**Kick-off: one-hand grafting pruner**

Nurseries and keen fruit growers join scion to rootstock by knife. It takes skill, and the two cuts often don't match. We want a one-hand grafting pruner that cuts a tongue in one stem and a matching fork in the other, so that they push together and can be taped. The same tool must trim side twigs and cut the tape. Plan for 50,000 a year.

**The cut**
- Stems of 6 to 11 mm. The rootstock may still be in the ground, with branches above the cut.
- Tongue at least 8 mm long, cut clean through.
- The cut takes about 100 N in green wood and 300 N in the toughest stems.
- In green wood the hand should give no more than 60 N at the middle of the grip.
- Someone will squeeze with a full 300 N on wood that won't cut. Nothing may break or bend.

**In the hand**
- No longer than 220 mm and no heavier than 300 g, for an apron pocket.
- Open handles no more than 110 mm over their outsides at the widest point.
- It opens by itself, and locks shut with the thumb of the hand that holds it.

**Life**
- Outdoors and in greenhouses: rain, sap, soil, -5 to 40 °C. We can ask the owner to wipe and oil it.
- Cutting edges of at least 50 HRC.
- The owner changes worn cutting parts with a screwdriver and a small spanner.
- Metric threads and standard fasteners.

This is a mid-priced tool. Cost matters, but a poor cut would kill it faster than a slightly high price.

We have what any hand-tool maker has: moulding, machining, press work, grinding, heat treatment and an assembly line. Outside suppliers cover forgings, castings, powder parts, turned and headed parts, springs, coatings and hardware.

---

**What the hand and the wood ask for**

Three cases size the tool: 100 N at the blade for comfort, 300 N for the toughest stem, and a 300 N grip on something that won't cut. I take the hand's force at 90 mm from the pivot. Length, hand span and hand force then pull against each other, and the leverage has to satisfy all three.

**A straight cut from a swinging handle**

Tongue and fork match only if the blade travels straight. The simplest layout fixes it to the lever. With the blade 37.5 mm from the pivot, the stroke would then turn it by 28 degrees and carry it 5.9 mm sideways, so the cut would be curved. Instead the blade rides on a carrier that slides between a flat plate and a cover, with 0.15 mm of play a side. A drive screw in the lever pushes the carrier through a cross slot, which absorbs the 5.9 mm.

A bare pin would touch that slot along a line. A square bush on the pin gives a flat face of about 8 x 5.5 mm, so 720 N makes 16 MPa.

**Where the drive screw sits**

The blade starts 3.7 mm behind the throat's lip, crosses 12.9 mm and overruns by 0.5 mm at the plate, a stroke of 17.2 mm.

- At a 50 mm radius, 100 N at the blade takes 56 N at the grip, and the return spring adds 10 N. That breaks the 60 N limit.
- At 28 mm the swing grows from 28 to 39 degrees, and the open handles span about 115 mm.
- At 37.5 mm the hand gives 100 x 37.5 / 90 = 42 N plus 10 N for the spring, and the span is 95 mm.

A full grip then puts 300 x 90 / 37.5 = 720 N on the blade.

**An open hook that carries the cut**

A closed frame round the stem would be stiffer, but it would have to be threaded over a branched rootstock. I choose an open hook, in one piece with the plate.

Its spine is 9.2 x 3.5 mm. The 720 N acts 14.6 mm to one side of the spine and 11.4 mm behind its middle plane: 213 + 437 + 22 MPa, or about 670 MPa. The throat's curve and the slanted lever raise that to some 810 MPa. C45 at 44 HRC yields at about 1200 MPa and is tough enough not to snap. The 3.5 mm thickness also lets M3 screws engage for 3 mm and end 0.5 mm below the far face, which keeps the cover's screws clear of the lever.

The plate is stamped, drilled, reamed and tapped soft, and its bridge pressed up; then it is quenched, tempered between flat plates pocketed for the bridge, and ground clear of it. The seat for the trimming jaw is milled last, to within 0.02 mm of its depth, because the shearing gap is only 0.05 mm.

**The blade and what it lands on**

The blade is 0.6 mm tool steel, bent into a ridge 10.1 mm high, which sets the tongue's length. It is blanked, formed, hardened to about 57 HRC, then ground and honed. A solid punch would need far more grinding for a part that gets replaced. The carrier's shoulder pushes the blade's back, so four M2.5 screws and two clamp strips only hold it flat and draw it back.

A steel anvil would blunt the edge. A soft drum of polypropylene lets the blade finish in a score that it cuts itself, and six flutes give six fresh faces. The drum sits on a 6.45 mm steel post in the hook, so the cover's nest round it carries none of the cut.

The carrier is die-cast zinc: it needs runners, shoulder, bed and slot in one piece. Only the cross slot is broached, because draft would tilt the bush. The bush is sintered and filled with oil.

**Trimming at the nose**

The lever runs past the pivot to a bevelled tip that shears against a serrated jaw. In one piece with the plate, the jaw would share the hook's 44 HRC, 6 short of what is asked, and couldn't be changed. So it is a separate piece of 2.5 mm tool steel at 55 HRC, at the cost of two screws.

The jaw lies flush in a seat in the plate's nose, where a shoulder above it takes the cut. Two M2.5 screws from behind hold it and end 0.5 mm below the shearing face. At 70 mm from the pivot a full grip gives 300 x 90 / 70 = 386 N. That bends the nose with 5.8 Nm on 26 mm³, or about 220 MPa, far below the plate's 1200 MPa. The lever is tool steel at 55 HRC. Through its first handle screw hole a full grip gives about 22.5 Nm on 46 mm³, or 490 MPa, against a yield of about 1800 MPa.

**Nylon handles, steel pivot**

Bare steel handles would be heavy and cold. Glass-filled nylon, hollow and ribbed from the inner edge, moulds with one slide. Each handle slips over a steel tang and takes two screws.

Nylon swells in the wet, though. Clamped in the pivot there would be 5.5 mm of it, and 1 % of that is the whole 0.05 mm gap between the shearing faces. So the bolt's square neck seats on the plate and the washer's collar on the lever, both through the handle bosses with 0.1 mm to spare. The nut sets the gap on steel alone.

Bolt, washer, drive screw and anvil screw are cold headed, which suits the volume.

**Opening, stopping and locking**

A coil spring of 1 mm wire gives 1.49 N/mm: 10.6 N open and 30.9 N shut, where it is 14.2 mm long against 10 mm solid. The drive screw meets the end of the plate's curved slot when open. A bridge 1.2 mm high, pressed up from the plate, stops the lever when shut.

The lock is an acetal slider on the fixed handle. It moves 6 mm under the thumb and puts a bar over a hook on the moving handle. If the handles are squeezed with it forward, a ramp pushes it back.

**Bought parts**

M2.5 and M3 pan-head screws, M5 and M6 self-locking nuts and one large M5 washer are standard.

**Order of assembly**

1. Screw the jaw into its seat. Fit each handle to its tang; snap on the slider.
2. Join plate and lever with bolt, washer and nut; set the gap.
3. Squeeze in the spring.
4. Slide the cover over the hook and screw it down.
5. Fit the anvil on its post.
6. Build blade and strips on the carrier, slide it in from below, then fit bush, drive screw and nut.

The carrier goes in last so that a blade change leaves cover and anvil in place.

**Check against the memo**

- Stems to 11 mm: met. The gap is at least 11.9 mm past the flute's rims.
- Stems of 6 mm: to be tested. The fork's prongs taper from 1.5 to 0.6 mm, which is thin.
- Branched, rooted stock: met; the throat is open at the side.
- Tongue of 8 mm: met, 8.5 mm in a 6 mm stem and 10 mm in an 11 mm one.
- Matching tongue and fork: to be tested. One blade cuts both, but how tightly they push together isn't shown.
- Clean through: to be tested. The edge overruns the flute by 0.9 mm at the crest, but play takes about 0.3 mm and the hook and lever about 0.1 mm per 100 N, which leaves some 0.3 mm at 300 N. A fresh flute needs a few firm strokes before its score is full depth.
- 60 N at the grip: to be tested. The calculation gives 52 N, which leaves 8 N for friction. The toughest stem takes 125 + 10 = 135 N.
- Twigs and tape: to be tested at the nose.
- 300 N grip: met by calculation in the plate, the lever and the pins, even with the 9 % more that the slanted lever gives where an 11 mm stem begins; to be tested in the blade, the serrated jaw and its two screws, the carrier, the cover that keeps the carrier from tipping, the anvil and the handles. With that 9 %, the drive screw takes 785 x 6.35 / 13.4 = 370 MPa, the anvil's post 785 x 9.64 / 26.3 = 290 MPa and the pivot bolt less; class 8.8, which yields at 640 MPa, must be specified. A moving handle with a neck 14 mm deep would take an estimated 111 MPa there. Wet nylon at 40 °C bears only about 90 MPa, and a neck that snaps in a full grip can cut the hand. So the neck is 19 mm deep, with at least 1.6 times the section modulus: 111 / 1.6 = 69 MPa. The handles must be tested wet and at 40 °C.
- Length of 220 mm: met, 200 mm with the handles shut.
- Mass of 300 g: met by estimate, 255 g.
- Open span of 110 mm: met, 95 mm.
- Opens by itself: to be tested. The spring still has 10.6 N when open, but it gives only about 25 N at the blade to draw it out of the anvil.
- Thumb lock: to be tested. Bar and hook overlap by 2.2 mm, and only the last 2 mm of travel holds.
- Edges of 50 HRC: met, about 57 HRC in the blade and 55 HRC in the lever and the serrated jaw.
- Weather: to be tested. Plate, lever, jaw and blade can rust and depend on the owner's oil. Plain polypropylene turns brittle near 0 °C, so the anvil needs an impact grade.
- Worn parts: met for anvil, blade and jaw. The anvil turns or lifts off after one nut; the blade needs the drive screw and four small screws out. The jaw needs two small screws out and lifts off forward while the handles are open. A worn lever comes off with a screwdriver and an 8 x 10 mm spanner, but whether the owner can reset the 0.05 mm gap must be tried.
- Metric threads: met. Standard fasteners: missed by three special screws and the flanged pivot washer. Plain ones lack the shoulders and collars that these joints need, so I ask the buyer: may these four stay?
- 50,000 a year: not shown. Every made piece is stamped, moulded, cast, headed, pressed or coiled, but the milling, broaching and grinding must still be timed.
- Price: not costed; parts and assembly must be priced before release.

design.py (build123d, millimetres) builds the pieces and their assembly, and ends with product, the parts list, where each made piece names the folder of its shop programs. Its other words: bodies: what moves as one, the first standing still; joins: how the copies of a body hold; joints: a tree, each at 0 in the pose drawn; after: joints that move first; holds_by: the pair that keeps a setting, or hand, or load; stops: copies that meet at the end of a range; loops: pins that close a linkage; springs: their two ends; order: each copy with the way it comes from, and how far; show: about six seconds of the product at work; stands: false if it is held, hung or bolted down; yearly: how many are made in a year; spec: the ratings, loads, sizes and flows of such a product. Part 1 of 2:

FILE: design.py
"""Grafting pruner, 200 mm: one lever drives a U blade against a fluted anvil and shears past a serrated jaw."""
from functools import cache
from math import acos, atan2, cos, degrees, dist, hypot, pi, radians, sin, tan

from build123d import *


# The pivot is the origin of plate, lever, cover and handles; lever and plate shear on z = 0. Outlines are corners (x, y, radius).
PIVOT_HEIGHT = 35.7
HEAD_TILT, LEVER_TILT, MOVING_TILT, FIXED_TILT = -7, 26, 24.5, -10.5
STEEL, WALL, PLAY, SWING = 3.5, 2.4, 0.05, 28  # the steel takes a full diameter of M3 thread
DRAFT, FINE_DRAFT = 1, 0.6
LEAN = tan(radians(DRAFT))

# Frame plate
AXIS_X = -33.5  # the line along which the blade travels
BODY_HALF, BELLY_Y, BELLY_R, EAR_R, HUB_R, BLEND_R = 21.5, -11.7, 25, 4.2, 11, 1.5
NOSE_X, THROAT_X, THROAT_LOW, THROAT_TOP, THROAT_R = AXIS_X - BODY_HALF, -23.5, 14, 29.5, 7.7
SCREWS_HALF, SCREWS_LOW, SCREWS_HIGH = 19, -22.75, 6.25
COVER_SCREWS = [(AXIS_X + x, y) for x in (-SCREWS_HALF, SCREWS_HALF) for y in (SCREWS_LOW, SCREWS_HIGH)]
JAW_TIP, JAW_ROOT = (-75, -6.2), (-54.1, -11)
JAW_T, JAW_TOP, JAW_SCREWS = 2.5, 0.4, [(-59, -2.4), (-65, -2.4)]
JAW = [(JAW_ROOT[0], JAW_TOP, 1.5), (-70.5, JAW_TOP, 2), (JAW_TIP[0], -3.2, 1.2), (*JAW_TIP, 0.5), (*JAW_ROOT, 0.5)]
JAW_SEAT = [(NOSE_X + 1, JAW_TOP, 1), (-80, JAW_TOP, 0), (-80, -12, 0), (NOSE_X + 1, -12, 0.8)]
HOOK_BACK, HOOK_SHOULDER = -14.3, 35.5
HOOK = [(HOOK_BACK, HOOK_SHOULDER, 5), (AXIS_X, 52.5, 10), (-50, 37.5, 2), (-50, THROAT_TOP, 1.5)]
PLATE = [(-5, 2, 0), (HOOK_BACK, 13.8, 4), *HOOK, (THROAT_X, THROAT_TOP, THROAT_R), (THROAT_X, THROAT_LOW, THROAT_R),
         (NOSE_X, THROAT_LOW, 4), (NOSE_X, 3.5, 0), (-69.5, 3.5, 2), (-69.5, -4, 1), (NOSE_X, -7.4, 0),
         (NOSE_X, SCREWS_LOW - 1, 0), (AXIS_X + BODY_HALF, SCREWS_LOW - 1, 0), (AXIS_X + BODY_HALF, -11, 3), (-3, -8, 0)]
JAW_TILT = degrees(atan2(JAW_ROOT[1] - JAW_TIP[1], JAW_ROOT[0] - JAW_TIP[0]))
TEETH, TOOTH_FIRST, TOOTH_MODULE, TOOTH_FLANK, TOOTH_DEPTH = 10, 1.3, 0.6, 25, 1.1
TOOTH_PITCH, TOOTH_ROOT = pi * TOOTH_MODULE, 1.25 * TOOTH_MODULE
JAW_LAND, JAW_BEVEL, JAW_BEVEL_X = 0.6, 30, -50
BRIDGE_L, BRIDGE_W = 10, 5.6
BRIDGE_H = 1.2  # low, with straight ramps
SLOT_W, PIVOT_D, ANVIL_Y, ANVIL_HOLE = 7, 6, 36, 6.5

# Lever
DRIVE_R, DRIVE_HOLE = 37.5, 5.2
EDGE_TIP, EDGE_HEEL, EDGE_BEVEL_X, EDGE_LAND, EDGE_BEVEL = (-76.4, 5.8), (-5, 7.9), -53.8, 0.02, 20
LEVER = [(*EDGE_HEEL, 0), (*EDGE_TIP, 2), (EDGE_TIP[0], 1.7, 2), (-55, -5.9, 15), (-5, -7.3, 0)]
OPEN = LEVER_TILT - HEAD_TILT
SHUT = OPEN - SWING
DRIVE_Y = -DRIVE_R * sin(radians(OPEN))
STROKE = -DRIVE_Y - DRIVE_R * sin(radians(SHUT))
SWAY = DRIVE_R * (cos(radians(SHUT)) - cos(radians(OPEN)))
BRIDGE_TILT = SHUT + degrees(atan2(EDGE_HEEL[1] - EDGE_TIP[1], EDGE_HEEL[0] - EDGE_TIP[0]))

# Tangs, measured along and across a line that leans outward in each handle
TANG_TILT, TANG_ROOT, TANG_INNER, TANG_TAPER, SCREW_LINE = 25, 5, -2.8, 2.5, 2

# Handles: x runs to the tip, y outward, z toward the boss
HALF = 7.5
PAD_Y, RELIEF_R, RIM_R = 0.6, 12.2, 1.4
FIXED_BOSS, FIXED_HEEL = 11, (1.5, 14)
MOVING = dict(
    boss=11.7, boss_angle=88, front=[(45, 29.8)], heel=5, seat=(29.5, 4.6), peg_y=0.4,
    tang=34.5, tang_outer=7.3, screws=(17.5, 30.5),  # the grip bears on the tang's outer edge through a full wall
    # (x, inner edge, outer edge, half thickness, width of the crown)
    rows=[(-14, -16, 30, HALF, 2), (0, -16, 30, HALF, 2), (10, -14, 30, HALF, 2), (16.5, -5, 30, HALF, 2), (19.3, 0, 30, HALF, 2),
          (21, 2.5, 29.5, HALF, 2), (23, 3.1, 28.5, HALF, 2), (26, 3, 26.5, HALF, 2.5), (29, 2.9, 24.8, HALF, 3),
          (32, 2.7, 23.5, HALF, 4.5), (35.5, 2.6, 22.4, HALF, 6), (40, 2.4, 21.4, HALF, 7.5), (47, 2.2, 20.6, HALF, 8),
          (57, 2, 19.2, HALF, 8.5), (70, 1.7, 16.5, HALF, 8.5), (83, 1.4, 13.7, 7.2, 7), (95, 1.2, 11.1, 6.7, 5.5),
          (104, 1.5, 10, 6.1, 4.5), (111, 2.8, 10.1, 5.4, 4), (115.5, 4.3, 10.9, 4.6, 3.5), (118.3, 5.5, 11.2, 3.7, 3),
          (120.1, 6.7, 10.5, 2.4, 2), (121, 8, 9.3, 0.8, 0.7)],
    # The hollow beside the screws, under the lock and along the grip: both ends (x, floor, half width) of each cell
    head=[((7.5, 12, 3.5), (12.2, 13.9, 3.5)), ((18.2, 15.8, 3.5), (22.9, 17.6, 3.5)), ((30, 18, 3.5), (36.8, 17.5, 3))],
    lock=[((39.2, 17.2, 3.5), (42.6, 17.2, 3.5))],
    grip=[((47.2, 16.6, 3.8), (60, 15.2, 4.6)), ((62, 14.3, 4.7), (76, 12.7, 4.9)), ((78, 12.3, 4.8), (92, 9.2, 4.5)),
          ((94, 8.8, 4.4), (104, 7.6, 3.8)), ((106, 7.5, 3.6), (115, 8.4, 2.5))])
FIXED = dict(
    boss=FIXED_BOSS, boss_angle=degrees(atan2(*FIXED_HEEL[::-1]) + acos(FIXED_BOSS / hypot(*FIXED_HEEL))),
    front=[FIXED_HEEL, (50, 33)], heel=FIXED_HEEL[0], seat=(29.5, 6), peg_y=3.8, tang=37, tang_outer=8.7, screws=(19, 32.5),
    rows=[(-14, -16, 33, HALF, 2), (0, -16, 33, HALF, 2), (10, -14, 33, HALF, 2), (16.5, -4.5, 33, HALF, 2), (19.2, 1, 33, HALF, 2),
          (21, 3.7, 33, HALF, 2), (23, 4.3, 33, HALF, 2), (27, 4.2, 32.5, HALF, 2), (31, 4.1, 31, HALF, 2.5),
          (34.8, 4.1, 27, HALF, 3), (37.8, 4.2, 22.6, HALF, 4.5), (41.3, 4.3, 20.2, HALF, 6), (45.5, 4.4, 19.5, HALF, 7.5),
          (53, 4.7, 20.2, HALF, 8), (66, 5.2, 21, HALF, 8.5), (80, 5.8, 20.4, HALF, 8.5), (94, 6.4, 18.8, 7.1, 7),
          (104, 5.6, 17, 6.7, 6), (112, 2.9, 15, 6.1, 5), (118, -0.4, 12.3, 5.1, 4), (121.5, -2.4, 9, 3.9, 3.5),
          (123.6, -2.9, 5.2, 2.8, 3), (124.8, -2.2, 2, 1.7, 2), (125.3, -1.1, 0.2, 0.8, 0.7)],
    head=[((7, 14, 3.5), (13.9, 16.8, 3.5)), ((19, 19, 3.5), (25.8, 21.5, 3.5)), ((31.4, 23, 3.5), (36.8, 20.8, 3.5))],
    lock=[((39.2, 17.5, 4), (46.5, 17, 4)), ((48, 17, 4), (56, 18, 4))],
    grip=[((59.5, 18.3, 5), (75, 18.2, 4.9)), ((77, 18.1, 4.9), (92, 16.6, 4.7)), ((94, 16.3, 4.6), (112.3, 12.3, 3.6))])
NUT_RECESS_D, NUT_FLOOR, SCREW_RECESS_D, SCREW_FLOOR, M3_CLEAR = 16, 6, 7, 5, 3.4
HANG_AT, HANG_D, HANG_FLARE = (118, 5.8), 6, 1.4
EJECTOR_MARKS, EJECTOR_D = [(29, 8, -7.35), (112, 7.2, -5.95)], 3
LABEL, LABEL_DEPTH, HEAD_FLOOR = [(11, 8, 3), (11, 13.5, 2), (31, 21, 2), (34, 14, 3), (29, 8, 2)], 0.7, 6.5
CATCH = [(37.7, 5, 0), (37.7, -2.3, 1), (44.8, -3.3, 0.6), (46.1, -2.5, 0.2), (46.2, -2, 0.2), (43.6, -1.6, 0.2), (44.3, 5, 0)]
CATCH_DENT_AT, CATCH_DENT = (41.3, 0.5), (3.6, 3, 0.8)
RAIL_FROM, RAIL_TO, RAIL_HEAD = 37.5, 57.7, 1.6
CATCH_HALF, RAIL_HALF, BARB = 5.5, 6.25, 0.6

# Lock slider: x along the rail, y up from the rail's top
SLIDER_X, SLIDER_Y, SLIDER_L, SLIDER_H = 52, 1.7, 16.2, 10.2
GROOVES, GROOVE_PITCH, GROOVE_W, GROOVE_DEPTH = (5.4, 7.8, 8.6, 8.6, 8.6, 7.8, 5.4), 1.85, 1.5, 0.7
SLIDER_HALF, CHEEK, LEDGE, LIP_PLAY = 8, 1.6, 5, 0.1
# Detent: a nub on each lip lies unstrained in a notch of the rail at either end of the travel
DETENT, DETENT_ANGLE, NOTCH_H = 0.3, 15, 1.4
ROOF_Y, STOP_X, STOP_W, POST_W, TONGUE_H, TONGUE_W = 4.4, 3, 2, 3.5, 1.2, 7
# Locked, the handles rest two degrees short of shut, with the lever's edge below the jaw's back
LOCK_TRAVEL, BAR_X, BAR_Y, BAR_NOSE, BAR_RAMP, LOCKED = 6, -2.3, 5.3, 0.4, 1.4, SWING - 2

SPRING_D, WIRE, COILS, PEG_D = 10.5, 1, 8, 5
SPRING_FREE = 35

# Cover
CAP_BACK, CAP_LOW, CAP_HOLE, COVER_BELLY_R = -12.2, 15.3, 10, 23.7
CAP_RIM = [(CAP_BACK, 36.5, 5), (-33.2, 55, 12), (-52.2, 38, 12), (-55.7, 33.2, 3), (-54.4, THROAT_TOP, 2)]
CAP = [(CAP_BACK, CAP_LOW, 0.5), *CAP_RIM, (THROAT_X, THROAT_TOP, THROAT_R), (THROAT_X, 20, 4), (-25.3, 17.3, 0.5), (-25.3, CAP_LOW, 0.5)]
CAP_T, COVER_HALF, CHANNEL_H, COVER_EAR_R, COVER_SEAT, RIB_W, RIB_TO = 3.4, 21.1, 8, 3.2, 9, 3.5, 34
WINDOW_HALF, WINDOW_FROM, WINDOW_TO, ARCH_R, WALL_CELL_L, WALL_CELL_W = 10.5, -26.5, 3, 7.5, 21, 2.1

# Carrier, blade and anvil: y along the stroke, z away from the back of the plate
CARRIER_HALF, CARRIER_BACK, CARRIER_FRONT, SIDE_PLAY = 15, -8, 28, 0.15
BED, YOKE, RUNNER_H, RUNNER_W, SHOULDER_Y, LEG_X, LEG_Y = 4, 5.5, 7.8, 1.8, 6.5, 6.5, 13
CROSS_L, CROSS_W, CROSS_R, CROSS_STOCK, BUSH_L, BUSH_W, BUSH_BORE = 19, 9.7, 1, 0.4, 10, 9.6, 6.6
BLADE_SCREW_X, BLADE_SCREW_Y, BLADE_SCREW_PITCH, M25_CLEAR = 10, 18.3, 13, 2.9
BLADE_SCREWS = [(x, BLADE_SCREW_Y + y * BLADE_SCREW_PITCH / 2) for x in (-BLADE_SCREW_X, BLADE_SCREW_X) for y in (-1, 1)]
BLADE_T, BLADE_HALF, BLADE_L, NOTCH_X, NOTCH_L, BLADE_BEVEL, BLADE_LAND = 0.6, 12.9, 24.2, 8, 2, 30, 0.02
RIDGE_FLAT, RIDGE_R, RIDGE_WALL, FOOT_R, RIDGE_ANGLE = 0.7, 1.2, 6, 3, 82
RIDGE_H = (RIDGE_R + FOOT_R + BLADE_T) * (1 - cos(radians(RIDGE_ANGLE))) + RIDGE_WALL * sin(radians(RIDGE_ANGLE))
CLAMP_T, CLAMP_L, CLAMP_W, SCALLOP_R = 1, 19, 6, 4.5
ANVIL_R, ANVIL_L, ANVIL_RIM, ANVIL_TAPER, FLUTES, FLUTE_R, FLUTE_FLOOR, NEST_PLAY, NEST_RELIEF = 10, 17.5, 0.8, 1.5, 6, 7, 9.1, 0.08, 0.5
ANVIL_CELL = [(5.1, -1.4, 0.6), (7.5, -2.3, 1), (7.5, 2.3, 1), (5.1, 1.4, 0.6)]

# Shoulder screws: head (diameter, height), then steps (diameter, length from the head), the last of them M5 x 0.8
PIN_D, PIN_L, RECESS_L, RECESS_W, RECESS_DEPTH = 6.5, 9.4, 4.8, 1.2, 2.2
DRIVE_SCREW = (10, 3.4), [(PIN_D, PIN_L), (DRIVE_HOLE - PLAY, 11.8), (5, 21)]  # a journal for the bush and a spigot in the lever
ANVIL_SCREW = (8.5, 3.2), [(ANVIL_HOLE - PLAY, 19.5), (5, 30.5)]  # a post that fits the hook and bears the anvil along its bore

# Pivot: M6 x 1. The bolt's square neck and the washer's collar reach through the bosses, so the nut is set on steel alone
BOLT_HEAD_D, BOLT_HEAD_H, BOLT_RIM, BOLT_SQUARE, BOLT_SHANK, BOLT_PLAIN, BOLT_L = 12.5, 2.6, 0.8, 8, 5.9, 12, 22.5
FLANGE_D, FLANGE_T, COLLAR_D, COLLAR_BORE, BOSS_PLAY = 12, 1.2, 9, 6.1, 0.1
BOLT_NECK, COLLAR_L = HEAD_FLOOR - STEEL + BOSS_PLAY, NUT_FLOOR - STEEL + BOSS_PLAY

# Bought: ISO 7045 heads (diameter, height), lock nuts (flats, hexagon, height), ISO 7093 washer (bore, outside, thickness)
PAN = {2.5: (5, 2.1), 3: (5.6, 2.4)}
NUT = {5: (8, 4.7, 6.2), 6: (10, 5.2, 7)}
WASHER = (5.3, 15, 1.2)

ON_FLOOR, HANGING = (Align.CENTER, Align.CENTER, Align.MIN), (Align.CENTER, Align.MAX, Align.CENTER)
FLIP, TANG = Rot(180, 0, 0), Rot(0, 0, TANG_TILT)
MOVING_AT, FIXED_AT = Rot(0, 0, MOVING_TILT), Rot(0, 0, FIXED_TILT) * FLIP
PLATE_TANG, LEVER_TANG = Rot(0, 0, -HEAD_TILT) * FIXED_AT * TANG, Rot(0, 0, -LEVER_TILT) * MOVING_AT * TANG
SPRING_FOOT = (FIXED_AT * Pos(FIXED["seat"])).position
SPRING = (MOVING_AT * Pos(MOVING["seat"])).position - SPRING_FOOT
SPRING_TILT = degrees(atan2(SPRING.Y, SPRING.X))
MOVING["seat_tilt"], FIXED["seat_tilt"] = 90 + MOVING_TILT - SPRING_TILT, SPRING_TILT - 90 - FIXED_TILT


def outline(corners):
    """A flat shape through corners (x, y, radius)."""
    with BuildSketch() as shape:
        with BuildLine():
            FilletPolyline([c[:2] for c in corners], radius=[c[2] for c in corners], close=True)
        make_face()
    return shape.face()


def panel(half, start, end, radius):
    """A rectangle about the y axis."""
    return outline([(-half, start, radius), (half, start, radius), (half, end, radius), (-half, end, radius)])


def blended(face):
    """The same shape with its inside corners rounded."""
    return Face(face.outer_wire().offset_2d(BLEND_R).offset_2d(-BLEND_R))


def tapered(face, z, to, angle=DRAFT):
    """A shape raised from z to the level to; it narrows by angle, or widens if that is negative."""
    base = Plane((0, 0, z), z_dir=(0, 0, to - z))
    with BuildPart() as prism:
        extrude(Pos(0, 0, z) * face, abs(to - z), dir=base.z_dir)
        draft(prism.faces().filter_by(Plane.XY, reverse=True), base, angle)
    return prism.part


def slab(face, half, rim=0):
    """A shape raised both ways from the parting, with draft and rounded rims."""
    with BuildPart() as raised:
        add(tapered(face, 0, half))
        if rim:
            fillet(raised.edges().group_by(Axis.Z)[-1], rim)
        mirror(about=Plane.XY)
    return raised.part


def placed(place, points):
    return [(*tuple((place * Pos(x, y)).position)[:2], *rest) for x, y, *rest in points]


def along_line(a, b, x):
    return x, a[1] + (b[1] - a[1]) * (x - a[0]) / (b[0] - a[0])


JAW_EDGE = [along_line(JAW_TIP, JAW_ROOT, x) for x in (JAW_TIP[0] - 4, JAW_BEVEL_X)]
LEVER_EDGE = [along_line(EDGE_TIP, EDGE_HEEL, x) for x in (EDGE_BEVEL_X, EDGE_TIP[0] - 4)]
BRIDGE = Pos(along_line(*placed(Rot(0, 0, SHUT), [EDGE_TIP, EDGE_HEEL]), AXIS_X)) * Rot(0, 0, BRIDGE_TILT) * Pos(0, BRIDGE_W / 2)
SERRATION = Pos(JAW_TIP) * Rot(0, 0, JAW_TILT) * Pos(TOOTH_FIRST, TOOTH_DEPTH)


def bevel(start, end, land, angle):
    """What is ground off a cutting edge: the metal lies left of start-end and rises from land at angle."""
    along, slope = Vector(end) - Vector(start), tan(radians(angle))
    with BuildPart() as wedge:
        with BuildSketch(Plane((*start, land), x_dir=(-along.Y, along.X, 0), z_dir=along)):
            Polygon((-1, -slope), (STEEL / slope, STEEL), (-1, STEEL), align=None)
        extrude(amount=along.length)
    return wedge.part


def tang(place, handle, start=TANG_ROOT, play=0):
    """The corners of a handle's tang, the inner edge first."""
    end, outer = handle["tang"], handle["tang_outer"]
    root, tip = (tan(radians(TANG_TAPER)) * (s - TANG_ROOT) - play for s in (start, end))
    return placed(place, [(start, TANG_INNER + root, 0), (end + play, TANG_INNER + tip, 3),
                          (end + play, outer - tip, 3), (start, outer - root, 0)])


def tang_screws(place, handle):
    return placed(place, [(s, SCREW_LINE) for s in handle["screws"]])


def belly(radius):
    """The round lower end of plate and cover."""
    with BuildSketch() as end:
        with Locations((AXIS_X, BELLY_Y)):
            Circle(radius)
        split(bisect_by=Plane.XZ.offset(-SCREWS_LOW))
    return end.sketch


def plate_blank():
    with BuildSketch() as blank:
        add([outline(PLATE), belly(BELLY_R), outline(tang(PLATE_TANG, FIXED))])
        Circle(HUB_R)
        with Locations(*COVER_SCREWS[:3]):
            Circle(EAR_R)
    return blended(blank.face())


def drive_slot():
    """Its lower end meets the drive screw and is the opening stop."""
    slack = degrees((SLOT_W - PIN_D) / 2 / DRIVE_R)
    with BuildSketch() as slot:
        with BuildLine():
            path = CenterArc((0, 0), DRIVE_R, 180 + SHUT + slack / 2, SWING - 1.5 * slack)
        SlotArc(path, SLOT_W)
    return slot.face()


@cache
def make_frame_plate():
    with BuildPart() as plate:
        extrude(plate_blank(), STEEL, dir=(0, 0, -1))
        extrude(drive_slot(), STEEL, both=True, mode=Mode.SUBTRACT)
        Hole(PIVOT_D / 2)
        with Locations((AXIS_X, ANVIL_Y)):
            Hole(ANVIL_HOLE / 2)
        with Locations(*COVER_SCREWS, *tang_screws(PLATE_TANG, FIXED)):
            Hole(3 / 2)  # tapped M3
        # The jaw's seat is milled into the nose; the shoulder above it takes the cut
        extrude(outline(JAW_SEAT), JAW_T, both=True, mode=Mode.SUBTRACT)
        with Locations(*JAW_SCREWS):
            Hole(M25_CLEAR / 2)
        # The bridge is pressed up from the plate and is the closing stop; its side lies parallel to the shut lever and meets it all along
        for z, mode in ((0, Mode.ADD), (-STEEL, Mode.SUBTRACT)):
            with BuildSketch(Plane(BRIDGE * Pos(0, 0, z) * Rot(90, 0, 0))) as arch:
                Trapezoid(BRIDGE_L, BRIDGE_H, 45, align=(Align.CENTER, Align.MIN))
                fillet(arch.vertices().group_by(Axis.Y)[-1], STEEL / 2)
            extrude(amount=BRIDGE_W / 2, both=True, mode=mode)
    return plate.part


@cache
def make_serrated_jaw():
    with BuildPart() as jaw:
        extrude(outline(JAW), JAW_T, dir=(0, 0, -1))
        with Locations(*JAW_SCREWS):
            Hole(2.5 / 2)  # tapped M2.5
        # The teeth are cut by a rack cutter
        with BuildSketch():
            mouth = TOOTH_PITCH / 2 + 2 * TOOTH_MODULE * tan(radians(TOOTH_FLANK))
            with Locations(*[SERRATION * Pos(k * TOOTH_PITCH, 0) for k in range(TEETH)]):
                Trapezoid(mouth, TOOTH_ROOT + TOOTH_MODULE, 90 - TOOTH_FLANK, align=HANGING[:2])
        extrude(amount=STEEL, both=True, mode=Mode.SUBTRACT)
        add(bevel(*JAW_EDGE, JAW_LAND, JAW_BEVEL).mirror(Plane.XY), mode=Mode.SUBTRACT)
    return jaw.part


def lever_blank():
    with BuildSketch() as blank:
        add([outline(LEVER), outline(tang(LEVER_TANG, MOVING))])
        Circle(HUB_R)
    return blended(blank.face())

@cache
def make_lever():
    with BuildPart() as lever:
        extrude(lever_blank(), STEEL, dir=(0, 0, 1))
        Hole(PIVOT_D / 2)
        with Locations((-DRIVE_R, 0)):
            Hole(DRIVE_HOLE / 2)
        with Locations(*tang_screws(LEVER_TANG, MOVING)):
            Hole(3 / 2)  # tapped M3
        add(bevel(*LEVER_EDGE, EDGE_LAND, EDGE_BEVEL), mode=Mode.SUBTRACT)
    return lever.part


def even(rows, count=56):
    """Rows at even steps, on smooth curves through the given ones."""
    steps = [dist(a[:4], b[:4]) for a, b in zip(rows, rows[1:])]
    rates = [[(v - u) / h for u, v in zip(a, b)] for a, b, h in zip(rows, rows[1:], steps)]
    slopes = [rates[0], *([2 * p * q / (p + q) if p * q > 0 else 0 for p, q in zip(a, b)] for a, b in zip(rates, rates[1:])), rates[-1]]
    for i in range(count):
        s, k = i * sum(steps) / (count - 1), 0
        while k < len(steps) - 1 and s > steps[k]:
            s, k = s - steps[k], k + 1
        t, h = s / steps[k], steps[k]
        yield [a + t * t * (3 - 2 * t) * (b - a) + t * (1 - t) * h * ((1 - t) * p - t * q)
               for a, b, p, q in zip(rows[k], rows[k + 1], slopes[k], slopes[k + 1])]


def grip_section(x, inner, outer, half, crown):
    """Nearly square toward the other handle, flat at the sides, round toward the hand."""
    corner, lean, edges = min(2, 0.3 * (outer - inner)), 2 * LEAN * half, []
    for z in (half, -half):
        edges += [Edge.make_bezier((x, inner, 0), (x, inner + lean, 0.9 * z), (x, inner + lean, z), (x, inner + corner, z)),
                  Edge.make_line((x, inner + corner, z), (x, outer - crown, z)),
                  Edge.make_bezier((x, outer - crown, z), (x, outer - 0.45 * crown, z), (x, outer - lean, 0.55 * z), (x, outer, 0))]
    return Face(Wire(edges))

def cell_section(x, floor, half, tilt):
    """A U with draft, open toward the other handle; its plane leans by tilt times the draft."""
    side, mouth = floor - half * (1 - sin(radians(DRAFT))), -60
    points = [(mouth, half + LEAN * (side - mouth)), (side, half * cos(radians(DRAFT)))]
    a, b, bottom, c, e = [(x - tilt * LEAN * y, y, z) for y, z in (*points, (floor, 0), *[(y, -z) for y, z in points[::-1]])]
    return Face(Wire([Edge.make_three_point_arc(b, bottom, c), *Wire.make_polygon([c, e, a, b], close=False).edges()]))


def cell(ends):
    """One cell of a handle's hollow, between two ribs."""
    with BuildPart() as room:
        loft([cell_section(*end, tilt) for end, tilt in zip(ends, (-1, 1))], ruled=True)
        fillet([e for k in (0, -1) for e in room.faces().sort_by(Axis.X)[k].edges().sort_by(Axis.Y)[1:]], 0.6)
    return room.part


def socket(handle):
    """The slot for the tang, which grips it at the rear screw, and the cells beside the screws."""
    _, inner, outer, root = tang(TANG, handle, 7, 0.1)
    gaps = [(y, tan(radians(FINE_DRAFT)) * (tang_screws(TANG, FIXED)[1][1] + 1 - y)) for y in (-60, 40)]
    with BuildPart() as slot:
        with BuildSketch(Plane.YZ):
            Polygon(*[(y, -gap) for y, gap in gaps], *[(y, STEEL + gap) for y, gap in gaps[::-1]], align=None)
        extrude(amount=60)
        extrude(outline([root, (root[0] - 1, -50, 0), (inner[0] + 1, -50, 0), inner, outer]), HALF, both=True, mode=Mode.INTERSECT)
    return [slot.part, *(Pos(0, 0, -0.6) * cell(ends) for ends in handle["head"])]


def relief(handle, grow=0):
    """Room under the boss for both steel hubs and the other handle's boss."""
    with BuildSketch() as plan:
        Circle(RELIEF_R + grow)
        with Locations((handle["heel"] + grow, 0)):
            Rectangle(70, 140, align=(Align.MAX, Align.CENTER))
    return tapered(plan.face(), STEEL + grow, -HALF - 1, -FINE_DRAFT)


def spring_seat(handle, grow=0):
    """A round recess whose floor is square to the spring."""
    floor = Plane(Pos(handle["seat"]) * Rot(0, 0, -handle["seat_tilt"]) * Rot(90, 0, 0))
    with BuildPart() as recess:
        with BuildSketch(floor.offset(-grow)):
            Ellipse(SPRING_D / 2 + 0.6 + grow, SPRING_D / 2 + 0.2 + grow)
        extrude(amount=60, dir=(0, -1, 0))
    return recess.part


def handle_body(handle, lock):
    """What both handles have: grip, boss, half of the lock, screw holes, spring seat and peg, socket and hollow."""
    boss, angle, (seat_x, seat_y) = handle["boss"], handle["boss_angle"], handle["seat"]
    with BuildSketch() as plan:
        with BuildLine():
            arc = CenterArc((0, 0), boss, angle, 360 - angle + degrees(PAD_Y / boss))
            Polyline(arc @ 1, (40, (arc @ 1).Y), (135, -12), (135, 33), *handle["front"][::-1], arc @ 0)
        make_face()
    with BuildPart() as body:
        loft([grip_section(*row) for row in even(handle["rows"])])
        add(slab(plan.face(), HALF + 0.2, RIM_R), mode=Mode.INTERSECT)
        add(lock)
        add([relief(handle), spring_seat(handle)], mode=Mode.SUBTRACT)
        with Locations(*[Pos(x, y, -SCREW_FLOOR) for x, y in tang_screws(TANG, handle)]):
            Cone(M3_CLEAR / 2, M3_CLEAR / 2 - 0.08, SCREW_FLOOR + 1, align=ON_FLOOR, mode=Mode.SUBTRACT)
            Cylinder(SCREW_RECESS_D / 2, HALF, rotation=(180, 0, 0), align=ON_FLOOR, mode=Mode.SUBTRACT)
        with Locations(Pos(seat_x - 1, handle["peg_y"], -1) * Rot(-90, 0, 0)):
            Cone(PEG_D / 2, PEG_D / 2 + 0.2, seat_y - handle["peg_y"] + 1.3, align=ON_FLOOR)
        add(socket(handle) + [cell(ends) for ends in handle["lock"] + handle["grip"]], mode=Mode.SUBTRACT)
    return body.part


@cache
def make_moving_handle():
    with BuildPart() as catch:
        add(slab(outline(CATCH), CATCH_HALF))
        with Locations((*CATCH_DENT_AT, CATCH_HALF), (*CATCH_DENT_AT, -CATCH_HALF)):
            Box(*CATCH_DENT, mode=Mode.SUBTRACT)
    with BuildPart() as handle:
        add(handle_body(MOVING, catch.part))
        with Locations((0, 0, NUT_FLOOR)):
            Cone(NUT_RECESS_D / 2 - 0.3, NUT_RECESS_D / 2 + 0.1, 2, align=ON_FLOOR, mode=Mode.SUBTRACT)
        Cone(COLLAR_D / 2, COLLAR_D / 2 + 0.1, HALF, align=ON_FLOOR, mode=Mode.SUBTRACT)
    return handle.part


@cache
def make_fixed_handle():
    with BuildPart() as rail:
        add(slab(outline([(RAIL_FROM, HALF, 0), (RAIL_FROM, 0, 0.7), (RAIL_TO, 0, 0.7), (RAIL_TO, HALF, 0)]), RAIL_HALF, 0.3))
        with Locations((SLIDER_X, 2 * HALF, RAIL_HALF), (SLIDER_X, 2 * HALF, -RAIL_HALF)):
            Box(RAIL_TO, 2 * HALF - RAIL_HEAD, 2 * BARB, align=HANGING, mode=Mode.SUBTRACT)
        with BuildSketch(Plane.XZ.offset(-RAIL_HEAD)):
            with Locations(*[(SLIDER_X + STOP_X - x, RAIL_HALF - BARB) for x in (0, LOCK_TRAVEL)]):
                Polygon((-DETENT / tan(radians(DETENT_ANGLE)), 0), (0, -DETENT), (DETENT / tan(radians(DETENT_ANGLE)), 0), align=None)
            mirror(about=Plane.XZ)
        extrude(amount=-NOTCH_H, mode=Mode.SUBTRACT)
    with BuildPart() as handle:
        add(handle_body(FIXED, rail.part))
        # Recess and square hole for the pivot bolt, and a sunk panel
        with Locations((0, 0, HEAD_FLOOR)):
            Cylinder(BOLT_HEAD_D / 2 + 0.3, HALF, align=ON_FLOOR, mode=Mode.SUBTRACT)
        neck = BOLT_SQUARE / 2 + PLAY
        add(tapered(panel(neck, -neck, neck, 0), STEEL, HALF, -DRAFT), mode=Mode.SUBTRACT)
        extrude(Pos(0, 0, HALF) * outline(LABEL), LABEL_DEPTH, both=True, mode=Mode.SUBTRACT)
        with BuildSketch(Plane((*HANG_AT, 0), x_dir=(1, 0, 0), z_dir=(0, -1, 0))):
            Polygon((0, 0), (HANG_D / 2 - 0.1, 0), (HANG_D / 2, HALF / 3), (HANG_D / 2 + HANG_FLARE, HALF), (0, HALF), align=None)
            mirror(about=Plane.XZ)
        revolve(axis=Axis((*HANG_AT, 0), (0, 0, 1)), mode=Mode.SUBTRACT)
        with Locations(*EJECTOR_MARKS):
            Cylinder(EJECTOR_D / 2, 1, rotation=(180, 0, 0), align=ON_FLOOR, mode=Mode.SUBTRACT)
    return handle.part


def slider_section(x, lip):
    """Between the cheeks: room for the catch, and for the rail's head between ledges and lips."""
    cheek, foot, under = SLIDER_HALF - CHEEK, SLIDER_Y - SLIDER_H / 2, -RAIL_HEAD - 0.1
    side = [(ROOF_Y, cheek), (1.3, cheek), (0.9, LEDGE), (0.1, LEDGE), (0.1, cheek), (under, cheek),
            (under, lip), (under - 0.5, lip), (foot, cheek - 0.1), (foot - 1, cheek - 0.1)]
    return Face(Wire.make_polygon([(x, y, z) for y, z in side] + [(x, y, -z) for y, z in side[::-1]]))


def slider_room(way):
    """The hollow ahead of the post (-1) or behind it (1); the lips rise to the detent's nubs where the two meet."""
    neck, flank = RAIL_HALF - BARB, (DETENT + LIP_PLAY) / tan(radians(DETENT_ANGLE))
    with BuildPart() as room:
        loft([slider_section(STOP_X + way * x, neck + z) for x, z in ((0, -DETENT), (flank, LIP_PLAY), (3 * SLIDER_L, LIP_PLAY))], ruled=True)
        if way < 0:  # the bar passes over the catch's toe; if it is left forward, the closing toe meets its ramp and pushes it back
            with BuildSketch(Plane.XY.shift_origin((BAR_X, BAR_Y))):
                post, roof, top, out = STOP_X - POST_W / 2 - BAR_X, ROOF_Y - BAR_Y, BAR_NOSE + BAR_RAMP, -2 * SLIDER_L
                Polygon((post, roof), (post, 0), (0, 0), (0, BAR_NOSE), (BAR_RAMP, top), (out, top), (out, roof), align=None)
            extrude(amount=SLIDER_HALF - CHEEK, both=True)
        # A post hangs from the roof, clear of the cheeks; its tongue runs in the rail's rear cell and stops the slider both ways
        with Locations((STOP_X, ROOF_Y)):
            Box(POST_W, ROOF_Y - 0.3, TONGUE_W, align=HANGING, mode=Mode.SUBTRACT)
            Box(STOP_W, ROOF_Y + TONGUE_H, TONGUE_W, align=HANGING, mode=Mode.SUBTRACT)
    return room.part


@cache
def make_lock_slider():
    with BuildSketch() as plan:
        with Locations((0, SLIDER_Y)):
            SlotOverall(SLIDER_L, SLIDER_H)
    with BuildPart() as slider:
        add(slab(plan.face(), SLIDER_HALF, 0.7))
        add([slider_room(-1), slider_room(1)], mode=Mode.SUBTRACT)
        for k, length in enumerate(GROOVES):
            with BuildSketch(mode=Mode.PRIVATE) as groove:
                with Locations(((k - len(GROOVES) // 2) * GROOVE_PITCH, SLIDER_Y)):
                    SlotOverall(length, GROOVE_W, rotation=90)
            add([tapered(groove.face(), side * SLIDER_HALF, side * (SLIDER_HALF - GROOVE_DEPTH), 40) for side in (-1, 1)], mode=Mode.SUBTRACT)
    return slider.part


def anvil_section(grow=0):
    with BuildSketch() as drum:
        Circle(ANVIL_R + grow)
        with PolarLocations(FLUTE_FLOOR + FLUTE_R, FLUTES, 90):
            Circle(FLUTE_R - grow, mode=Mode.SUBTRACT)
        fillet(drum.vertices().filter_by(lambda v: abs(v.Y) > 0.1), 2)
    return drum.face()


def sleeve_slot():
    """The slot that the steel hook slides into, open toward the nose."""
    back, out = HOOK_BACK + SIDE_PLAY, -90
    rise = (back - out) * tan(radians(FINE_DRAFT))
    plan = [(back, THROAT_LOW + 0.8, 0), (back, HOOK_SHOULDER + 0.1, 5), (-29.6, 49.3, 10), (-35.5, 49.4, 0), (-36.5, 56, 0), (out, 57, 0),
            (out, THROAT_LOW + 0.2, 0)]
    with BuildPart() as slot:
        with BuildSketch(Plane.XZ):
            Polygon((back + 1, SIDE_PLAY), (out, SIDE_PLAY + rise), (out, -STEEL - PLAY - rise), (back + 1, -STEEL - PLAY), align=None)
        extrude(amount=-80)
        extrude(outline(plan), 2 * STEEL, both=True, mode=Mode.INTERSECT)
    return slot.part


def arched(half, height, radius, corner, start, end):
    """A length of the cover's section, or of the room inside it: a flat roof with an arch along its middle."""
    with BuildPart() as length:
        with BuildSketch(Plane((AXIS_X, start, -STEEL), x_dir=(1, 0, 0), z_dir=(0, 1, 0))) as section:
            Trapezoid(2 * half, height, 90 - FINE_DRAFT, align=(Align.CENTER, Align.MIN))
            with Locations((0, ARCH_R)):
                Circle(radius)
            split(bisect_by=Plane.ZX)
            fillet(section.vertices().filter_by_position(Axis.Y, height - 0.01, height + 0.01), corner)
        extrude(amount=end - start)
    return length.part


def cover_hollow(grow=0):
    """The way for carrier and ridge, open at both ends, and a groove in each side wall."""
    with BuildSketch() as grooves:
        with Locations((AXIS_X, (SCREWS_LOW + SCREWS_HIGH) / 2)):
            with GridLocations(COVER_HALF + CARRIER_HALF, 0, 2, 1):
                SlotOverall(WALL_CELL_L + 2 * grow, WALL_CELL_W + 2 * grow, rotation=90)
    return [arched(CARRIER_HALF + SIDE_PLAY + grow, CHANNEL_H + grow, ARCH_R + grow, 0.2, -80, THROAT_LOW + 0.1),
            *(tapered(face, 1 - STEEL, -STEEL - ARCH_R - grow, FINE_DRAFT) for face in grooves.faces())]


@cache
def make_cover():
    top, deep, rib = -STEEL - CHANNEL_H - WALL, -STEEL - ANVIL_L, AXIS_X + CARRIER_HALF + SIDE_PLAY + 0.1
    left, right = AXIS_X - BODY_HALF, AXIS_X + BODY_HALF
    with BuildSketch() as plan:
        add(outline([(left, THROAT_LOW, 4), (left, SCREWS_LOW, 0), (right, SCREWS_LOW, 0), (right, THROAT_LOW, 0),
                     (rib + RIB_W, THROAT_LOW, 0), (rib + RIB_W, RIB_TO, 0), (rib, RIB_TO, 0), (rib, THROAT_LOW, 0)]))
        add(belly(COVER_BELLY_R))
    with BuildSketch() as relieved:
        Circle(ANVIL_R + NEST_RELIEF)
        split(bisect_by=Plane.ZX.offset(-2))
    with BuildPart() as sleeve:
        add(tapered(outline(CAP), -STEEL, CAP_T))
        fillet(sleeve.edges().group_by(Axis.Z)[-1], 0.35)
        add(tapered(outline([(CAP_BACK, 10, 1), *CAP_RIM, (rib + 1, THROAT_TOP, 0), (rib + 1, 10, 0)]), -STEEL, -STEEL - CAP_T))
    with BuildPart() as cover:
        add(arched(COVER_HALF, CHANNEL_H + WALL, ARCH_R + WALL, 1.5, -45, 45))
        add(tapered(plan.face(), -STEEL, deep), mode=Mode.INTERSECT)
        # A rib slopes from the roof down to the sleeve
        with BuildSketch(Plane.YZ.offset(AXIS_X)):
            start, end = THROAT_LOW + 0.5, RIB_TO + 1
            Polygon((start, top - 0.5), (end, 0.6 - STEEL - CAP_T), (end, deep), (start, deep), align=None)
        extrude(amount=-AXIS_X, mode=Mode.SUBTRACT)
        with Locations(*[Pos(x, y, -STEEL) * FLIP for x, y in COVER_SCREWS]):
            Cone(COVER_EAR_R, COVER_EAR_R - 0.15, COVER_SEAT, align=ON_FLOOR)
        add(sleeve.part)
        # The nest keys the anvil by its two front side flutes; behind them it stands clear, so the steel post takes the cut
        nest = [tapered(Pos(AXIS_X, ANVIL_Y) * face, -STEEL, top, -ANVIL_TAPER) for face in (anvil_section(NEST_PLAY), relieved.face())]
        window = tapered(Pos(AXIS_X, 0) * panel(WINDOW_HALF, WINDOW_FROM, WINDOW_TO, 2), top + WALL + 1, deep, -DRAFT)
        add([sleeve_slot(), *cover_hollow(), *nest, window], mode=Mode.SUBTRACT)
        with Locations(*[Pos(x, y, -STEEL - COVER_SEAT) * FLIP for x, y in COVER_SCREWS]):
            Cylinder(COVER_EAR_R + 0.1, WALL, align=ON_FLOOR, mode=Mode.SUBTRACT)
            Cone(M3_CLEAR / 2, M3_CLEAR / 2 - 0.12, COVER_SEAT, rotation=(180, 0, 0), align=ON_FLOOR, mode=Mode.SUBTRACT)
        with Locations((AXIS_X, ANVIL_Y, 0)):
            Cone(CAP_HOLE / 2 - 0.1, CAP_HOLE / 2, CAP_T + 1, align=ON_FLOOR, mode=Mode.SUBTRACT)
    return cover.part


@cache
def make_blade_carrier(machined=True):
    between, beyond = CARRIER_HALF - RUNNER_W, 2 * CARRIER_FRONT
    with BuildPart() as carrier:
        add(tapered(panel(CARRIER_HALF, CARRIER_BACK, CARRIER_FRONT, 1), 0, RUNNER_H))
        # Between two runners lie the yoke and, past the shoulder that pushes the blade, its bed
        for half, start, floor in ((between + 0.2, -beyond, YOKE), (between, SHOULDER_Y, BED)):
            step = tapered(panel(half, start, beyond, 0), floor, 2 * RUNNER_H, -DRAFT)
            add(step.fillet(0.4, step.edges().group_by(Axis.Z)[0].filter_by(Axis.Y)), mode=Mode.SUBTRACT)
        for opening in (panel(LEG_X, LEG_Y, beyond, 1), panel(CROSS_L / 2 - CROSS_STOCK, CROSS_STOCK - CROSS_W / 2, CROSS_W / 2 - CROSS_STOCK, CROSS_R)):
            add(tapered(opening, 0, RUNNER_H, -1.5 * DRAFT), mode=Mode.SUBTRACT)
        if machined:  # the cross slot is broached square, so the bush bears on its whole side
            with BuildSketch():
                RectangleRounded(CROSS_L, CROSS_W, CROSS_R)
            extrude(amount=RUNNER_H, mode=Mode.SUBTRACT)
            with Locations(*BLADE_SCREWS):
                Hole(2.5 / 2)  # tapped M2.5
    return carrier.part


def blade_line(out):
    """The blade's bent line from flange to flange, at the distance out from its hollow side."""
    with BuildLine() as line:
        flat = Line((-RIDGE_FLAT / 2, RIDGE_H + out), (RIDGE_FLAT / 2, RIDGE_H + out))
        crest = JernArc(flat @ 1, (1, 0), RIDGE_R + out, -RIDGE_ANGLE)
        wall = PolarLine(crest @ 1, RIDGE_WALL, -RIDGE_ANGLE)
        foot = JernArc(wall @ 1, wall % 1, FOOT_R + BLADE_T - out, RIDGE_ANGLE)
        flange = Line(foot @ 1, (BLADE_HALF, out))
        mirror([crest, wall, foot, flange], Plane.YZ)
    return line.wire()


def blade_section(inner, outer, y):
    with BuildSketch(Plane.XZ.offset(-y)) as section:
        with BuildLine():
            add([blade_line(inner), blade_line(outer)])
            for x in (-BLADE_HALF, BLADE_HALF):
                Line((x, inner), (x, outer))
        make_face()
    return section.sketch.face()


@cache
def make_profile_blade():
    ground, outside = BLADE_T - BLADE_LAND, Plane.XZ.offset(-BLADE_L) * blade_line(BLADE_T)
    with BuildPart() as blade:
        extrude(blade_section(0, BLADE_T, 0), BLADE_L, dir=(0, 1, 0))
        end = blade.faces().sort_by(Axis.Y)[-1]
        chamfer(end.edges().filter_by(lambda e: outside.distance_to(e @ 0.5) < 0.01), ground, ground / tan(radians(BLADE_BEVEL)), reference=end)
        with Locations((BLADE_HALF, BLADE_L), (-BLADE_HALF, BLADE_L)):
            Box(2 * (BLADE_HALF - NOTCH_X), 2 * NOTCH_L, 4 * BLADE_T, mode=Mode.SUBTRACT)
        with Locations(*[(x, y - SHOULDER_Y) for x, y in BLADE_SCREWS]):
            Hole(M25_CLEAR / 2)
    return blade.part


@cache
def make_clamp_strip():
    with BuildPart() as strip:
        with BuildSketch() as plan:
            SlotOverall(CLAMP_L, CLAMP_W, rotation=90)
            with Locations((-CLAMP_W, 0)):
                Circle(SCALLOP_R, mode=Mode.SUBTRACT)
            fillet(plan.vertices().sort_by_distance((-CLAMP_W, 0))[:2], CLAMP_T)
        extrude(amount=CLAMP_T)
        with GridLocations(0, BLADE_SCREW_PITCH, 1, 2):
            Hole(M25_CLEAR / 2)
    return strip.part


@cache
def make_anvil():
    """A cutting pad with six plain flutes; the blade overruns the one that faces it by more than the drive's play and give, and scores it."""
    with BuildPart() as anvil:
        add(tapered(anvil_section(), 0, ANVIL_L, -ANVIL_TAPER))  # it widens outward, against the give of the hook
        fillet(anvil.edges().group_by(Axis.Z)[-1], ANVIL_RIM)
        with PolarLocations(0, FLUTES):
            add(tapered(outline(ANVIL_CELL), 0, ANVIL_L - WALL, FINE_DRAFT), mode=Mode.SUBTRACT)
        Cone(ANVIL_HOLE / 2 + PLAY, ANVIL_HOLE / 2 + 0.2, ANVIL_L, align=ON_FLOOR, mode=Mode.SUBTRACT)
    return anvil.part

@cache
def make_drive_bush():
    """A square, oil-filled bush: it turns on the drive screw and slides in the carrier's cross slot."""
    with BuildPart() as bush:
        with BuildSketch():
            RectangleRounded(BUSH_L, BUSH_W, CROSS_R)
        extrude(amount=YOKE)
        Hole(BUSH_BORE / 2)
    return bush.part


def cross_recess():
    with BuildSketch() as cross:
        Rectangle(RECESS_L, RECESS_W)
        Rectangle(RECESS_W, RECESS_L)
    return cross.face()


def shoulder_screw(pan, steps):
    across, height = pan
    with BuildPart() as screw:
        Cylinder(across / 2, height, rotation=(180, 0, 0), align=ON_FLOOR)
        fillet(screw.edges().sort_by(Axis.Z)[0], height / 2)
        for size, length in steps:
            Cylinder(size / 2, length, align=ON_FLOOR)
        chamfer(screw.edges().sort_by(Axis.Z)[-1], 0.5)
        extrude(Pos(0, 0, -height) * cross_recess(), RECESS_DEPTH, dir=(0, 0, 1), mode=Mode.SUBTRACT)
    return screw.part


@cache
def make_drive_screw():
    return shoulder_screw(*DRIVE_SCREW)


@cache
def make_anvil_screw():
    return shoulder_screw(*ANVIL_SCREW)


@cache
def make_pivot_washer():
    with BuildPart() as washer:
        Cylinder(COLLAR_D / 2, COLLAR_L, align=ON_FLOOR)
        with Locations((0, 0, COLLAR_L)):
            Cylinder(FLANGE_D / 2, FLANGE_T, align=ON_FLOOR)
        Hole(COLLAR_BORE / 2)
    return washer.part

@cache
def make_pivot_bolt():
    with BuildPart() as bolt:
        with BuildSketch(Plane.XZ):
            with BuildLine():
                rim = (BOLT_HEAD_D / 2, -BOLT_RIM)
                Polyline(rim, (BOLT_HEAD_D / 2, 0), (BOLT_SHANK / 2, 0), (BOLT_SHANK / 2, BOLT_PLAIN), (PIVOT_D / 2, BOLT_PLAIN),
                         (PIVOT_D / 2, BOLT_L - 0.6), (PIVOT_D / 2 - 0.6, BOLT_L), (0, BOLT_L), (0, -BOLT_HEAD_H))
                TangentArc((0, -BOLT_HEAD_H), rim, tangent=(1, 0))
            make_face()
        revolve(axis=Axis.Z)
        Box(BOLT_SQUARE, BOLT_SQUARE, BOLT_NECK, align=ON_FLOOR)
    return bolt.part


@cache
def make_return_spring():
    with BuildPart() as spring:
        Cylinder(SPRING_D / 2, SPRING.length, align=ON_FLOOR)
        Hole(SPRING_D / 2 - WIRE)
    return spring.part


@cache
def make_screw(d, length):
    across, height = PAN[d]
    with BuildPart() as screw:
        Cylinder(across / 2, height, align=ON_FLOOR)
        fillet(screw.edges().sort_by(Axis.Z)[-1], 0.55 * height)
        Cylinder(d / 2, length, rotation=(180, 0, 0), align=ON_FLOOR)
        chamfer(screw.edges().sort_by(Axis.Z)[0], 0.12 * d)
        with BuildSketch(Plane.XZ, Plane.YZ):
            Polygon((0, 0.2 * height), (0.3 * across, height), (-0.3 * across, height), align=None)
        extrude(amount=0.11 * d, both=True, mode=Mode.SUBTRACT)
    return screw.part


@cache
def make_nut(d):
    flats, hexagon, height = NUT[d]
    with BuildPart() as nut:
        with BuildSketch():
            RegularPolygon(flats / 2, 6, major_radius=False)
        extrude(amount=hexagon)
        Cylinder(0.47 * flats, height, align=ON_FLOOR)
        fillet(nut.edges().sort_by(Axis.Z)[-1], 0.07 * flats)
        Hole(d / 2)
    return nut.part


@cache
def make_anvil_washer():
    bore, outside, thickness = WASHER
    with BuildPart() as washer:
        Cylinder(outside / 2, thickness, align=ON_FLOOR)
        Hole(bore / 2)
    return washer.part


POSE = Pos(0, 0, PIVOT_HEIGHT) * Rot(90, 0, 0)
head = POSE * Rot(0, 0, HEAD_TILT)
lever = POSE * Pos(0, 0, PLAY) * Rot(0, 0, LEVER_TILT)
moving, fixed = POSE * Pos(0, 0, PLAY) * MOVING_AT, POSE * FIXED_AT
rail = fixed * FLIP
back = head * Pos(AXIS_X, 0, -STEEL) * Rot(0, 180, 0)
carrier = back * Pos(0, DRIVE_Y, PLAY)
drive = lever * Pos(-DRIVE_R, 0)
bush = carrier * Pos(AXIS_X + DRIVE_R * cos(radians(OPEN)), 0)
spring = POSE * Pos(SPRING_FOOT) * Rot(0, 0, SPRING_TILT) * Rot(0, 90, 0)

if __name__ == "__main__":
    assembly = Compound(children=[
        head * make_frame_plate(),  # Frame plate-1
        head * make_serrated_jaw(),  # Serrated jaw-1
        *[head * Pos(x, y, -STEEL) * FLIP * make_screw(2.5, 3) for x, y in JAW_SCREWS],  # Jaw screw
        fixed * make_fixed_handle(),  # Fixed handle-1
        lever * make_lever(),  # Lever-1
        moving * make_moving_handle(),  # Moving handle-1
        *[place * Pos(x, y, -SCREW_FLOOR) * FLIP * make_screw(3, 8) for place, h in ((fixed, FIXED), (moving, MOVING))
          for x, y in tang_screws(TANG, h)],  # Handle screw
        fixed * Pos(0, 0, STEEL + BOLT_NECK) * FLIP * make_pivot_bolt(),  # Pivot bolt-1
        moving * Pos(0, 0, STEEL) * make_pivot_washer(),  # Pivot washer-1
        moving * Pos(0, 0, STEEL + COLLAR_L + FLANGE_T) * make_nut(6),  # Pivot nut-1
        spring * make_return_spring(),  # Return spring-1
        rail * Pos(SLIDER_X, 0) * make_lock_slider(),  # Lock slider-1
        carrier * make_blade_carrier(),  # Blade carrier-1
        carrier * Pos(0, SHOULDER_Y, BED) * make_profile_blade(),  # Profile blade-1
        *[carrier * Pos(0, BLADE_SCREW_Y, BED + BLADE_T) * Rot(0, 0, a) * Pos(BLADE_SCREW_X, 0) * make_clamp_strip() for a in (0, 180)],  # Clamp strip
        *[carrier * Pos(x, y, BED + BLADE_T + CLAMP_T) * make_screw(2.5, 5) for x, y in BLADE_SCREWS],  # Blade screw
        bush * make_drive_bush(),  # Drive bush-1
        drive * Pos(0, 0, -PIN_L) * make_drive_screw(),  # Drive screw-1
        drive * Pos(0, 0, STEEL) * make_nut(5),  # Drive nut-1
        head * make_cover(),  # Cover-1
        *[head * Pos(x, y, -STEEL - COVER_SEAT) * FLIP * make_screw(3, 12) for x, y in COVER_SCREWS],  # Cover screw
        back * Pos(0, ANVIL_Y) * make_anvil(),  # Anvil-1
        head * Pos(AXIS_X, ANVIL_Y) * FLIP * make_anvil_screw(),  # Anvil screw-1
        back * Pos(0, ANVIL_Y, ANVIL_L) * make_anvil_washer(),  # Anvil washer-1
        back * Pos(0, ANVIL_Y, ANVIL_L + WASHER[2]) * make_nut(5),  # Anvil nut-1
    ])


def point(place, *at):
    return list((place * Pos(*at)).position)


def way(place, *direction):
    return list((place * Pos(*direction)).position - place.position)


FRONT, BEHIND = [0, -1, 0], [0, 1, 0]
GREY, RED = "#5c5c5c plastic", "#e5343a plastic"
product = {
    "name": "Grafting pruner 200 mm",
    "yearly": 50000,
    "pieces": {
        "Frame plate": {"folder": "frame_plate", "material": "steel C45", "finish": "steel"},
        "Lever": {"folder": "lever", "material": "tool steel O1", "finish": "steel"},
        "Serrated jaw": {"folder": "serrated_jaw", "material": "tool steel O1", "finish": "steel"},
        "Fixed handle": {"folder": "fixed_handle", "material": "PA6-GF30", "finish": GREY},
        "Moving handle": {"folder": "moving_handle", "material": "PA6-GF30", "finish": GREY},
        "Cover": {"folder": "cover", "material": "PA6-GF30", "finish": GREY},
        "Lock slider": {"folder": "lock_slider", "material": "acetal (POM)", "finish": RED},
        "Anvil": {"folder": "anvil", "material": "PP", "finish": RED},
        "Blade carrier": {"folder": "blade_carrier", "material": "zinc", "finish": "black paint"},
        "Profile blade": {"folder": "profile_blade", "material": "tool steel O1", "finish": "blackened steel"},
        "Clamp strip": {"folder": "clamp_strip", "material": "steel DC01", "finish": "blackened steel"},
        "Drive bush": {"folder": "drive_bush", "material": "sintered steel", "finish": "steel"},
        "Drive screw": {"folder": "drive_screw", "material": "bolt steel 23MnB4", "finish": "nickel"},
        "Anvil screw": {"folder": "anvil_screw", "material": "bolt steel 23MnB4", "finish": "nickel"},
        "Pivot washer": {"folder": "pivot_washer", "material": "bolt steel 23MnB4", "finish": "nickel"},
        "Pivot bolt": {"folder": "pivot_bolt", "material": "bolt steel 23MnB4", "finish": "nickel"},
        "Return spring": {"folder": "return_spring", "material": "spring steel", "finish": "nickel"},
        "Handle screw": {"bought": "ISO7045 M3x8", "finish": "nickel"},
        "Cover screw": {"bought": "ISO7045 M3x12", "finish": "nickel"},
        "Blade screw": {"bought": "ISO7045 M2.5x5", "finish": "nickel"},
        "Jaw screw": {"bought": "ISO7045 M2.5x3", "finish": "nickel"},
        "Drive nut": {"bought": "ISO7040 M5", "finish": "nickel"},
        "Anvil washer": {"bought": "large washer ISO 7093 M5", "material": "steel", "finish": "nickel"},
        "Anvil nut": {"bought": "ISO7040 M5", "finish": "nickel"},
        "Pivot nut": {"bought": "ISO7040 M6", "finish": "nickel"},
    },
    "bodies": {
        "frame": ["Frame plate-1"],
        "lever": ["Lever-1", "Moving handle-1", "Handle screw-3", "Handle screw-4", "Drive screw-1", "Drive nut-1"],
        "bush": ["Drive bush-1"],
        "carrier": ["Blade carrier-1", "Profile blade-1", "Clamp strip-1", "Clamp strip-2", *[f"Blade screw-{k}" for k in range(1, 5)]],
        "slider": ["Lock slider-1"],
    },
    "joints": [
        {"name": "squeeze", "type": "hinge", "on": "frame", "moves": "lever", "at": point(POSE, 0, 0, 0), "axis": BEHIND, "range": [0, SWING]},
        {"name": "stroke", "type": "slide", "on": "frame", "moves": "carrier", "at": point(carrier, 0, 0, 0), "axis": way(head, 0, 1, 0), "range": [0, STROKE]},
        {"name": "yoke", "type": "slide", "on": "carrier", "moves": "bush", "at": point(bush, 0, 0, 0), "axis": way(head, -1, 0, 0), "range": [0, SWAY]},
        # The slider also runs with the handles open; it catches the toe only when they are shut, and then bars their opening
        {"name": "lock", "type": "slide", "on": "frame", "moves": "slider", "at": point(rail, SLIDER_X, 0, 0), "axis": way(rail, -1, 0, 0),
         "range": [0, LOCK_TRAVEL], "after": {"squeeze": LOCKED + 1}, "holds_by": ["Lock slider-1", "Fixed handle-1"]},
    ],
    "loops": [{"between": ["bush", "lever"], "at": point(bush, 0, 0, YOKE / 2), "axis": BEHIND}],
    "joins": [["Lock slider-1", "Fixed handle-1", "snap"]],  # the snap keeps it on the rail and lets it slide, springing over the detent
    "stops": [
        {"joint": "squeeze", "at": 0, "between": ["Drive screw-1", "Frame plate-1"]},
        {"joint": "squeeze", "at": SWING, "between": ["Lever-1", "Frame plate-1"]},
        {"joint": "lock", "at": 0, "between": ["Lock slider-1", "Fixed handle-1"]},
        {"joint": "lock", "at": LOCK_TRAVEL, "between": ["Lock slider-1", "Fixed handle-1"]},
    ],
    "springs": [{"copy": "Return spring-1", "from": ["frame", point(spring, 0, 0, 0)], "to": ["lever", point(spring, 0, 0, SPRING.length)]}],
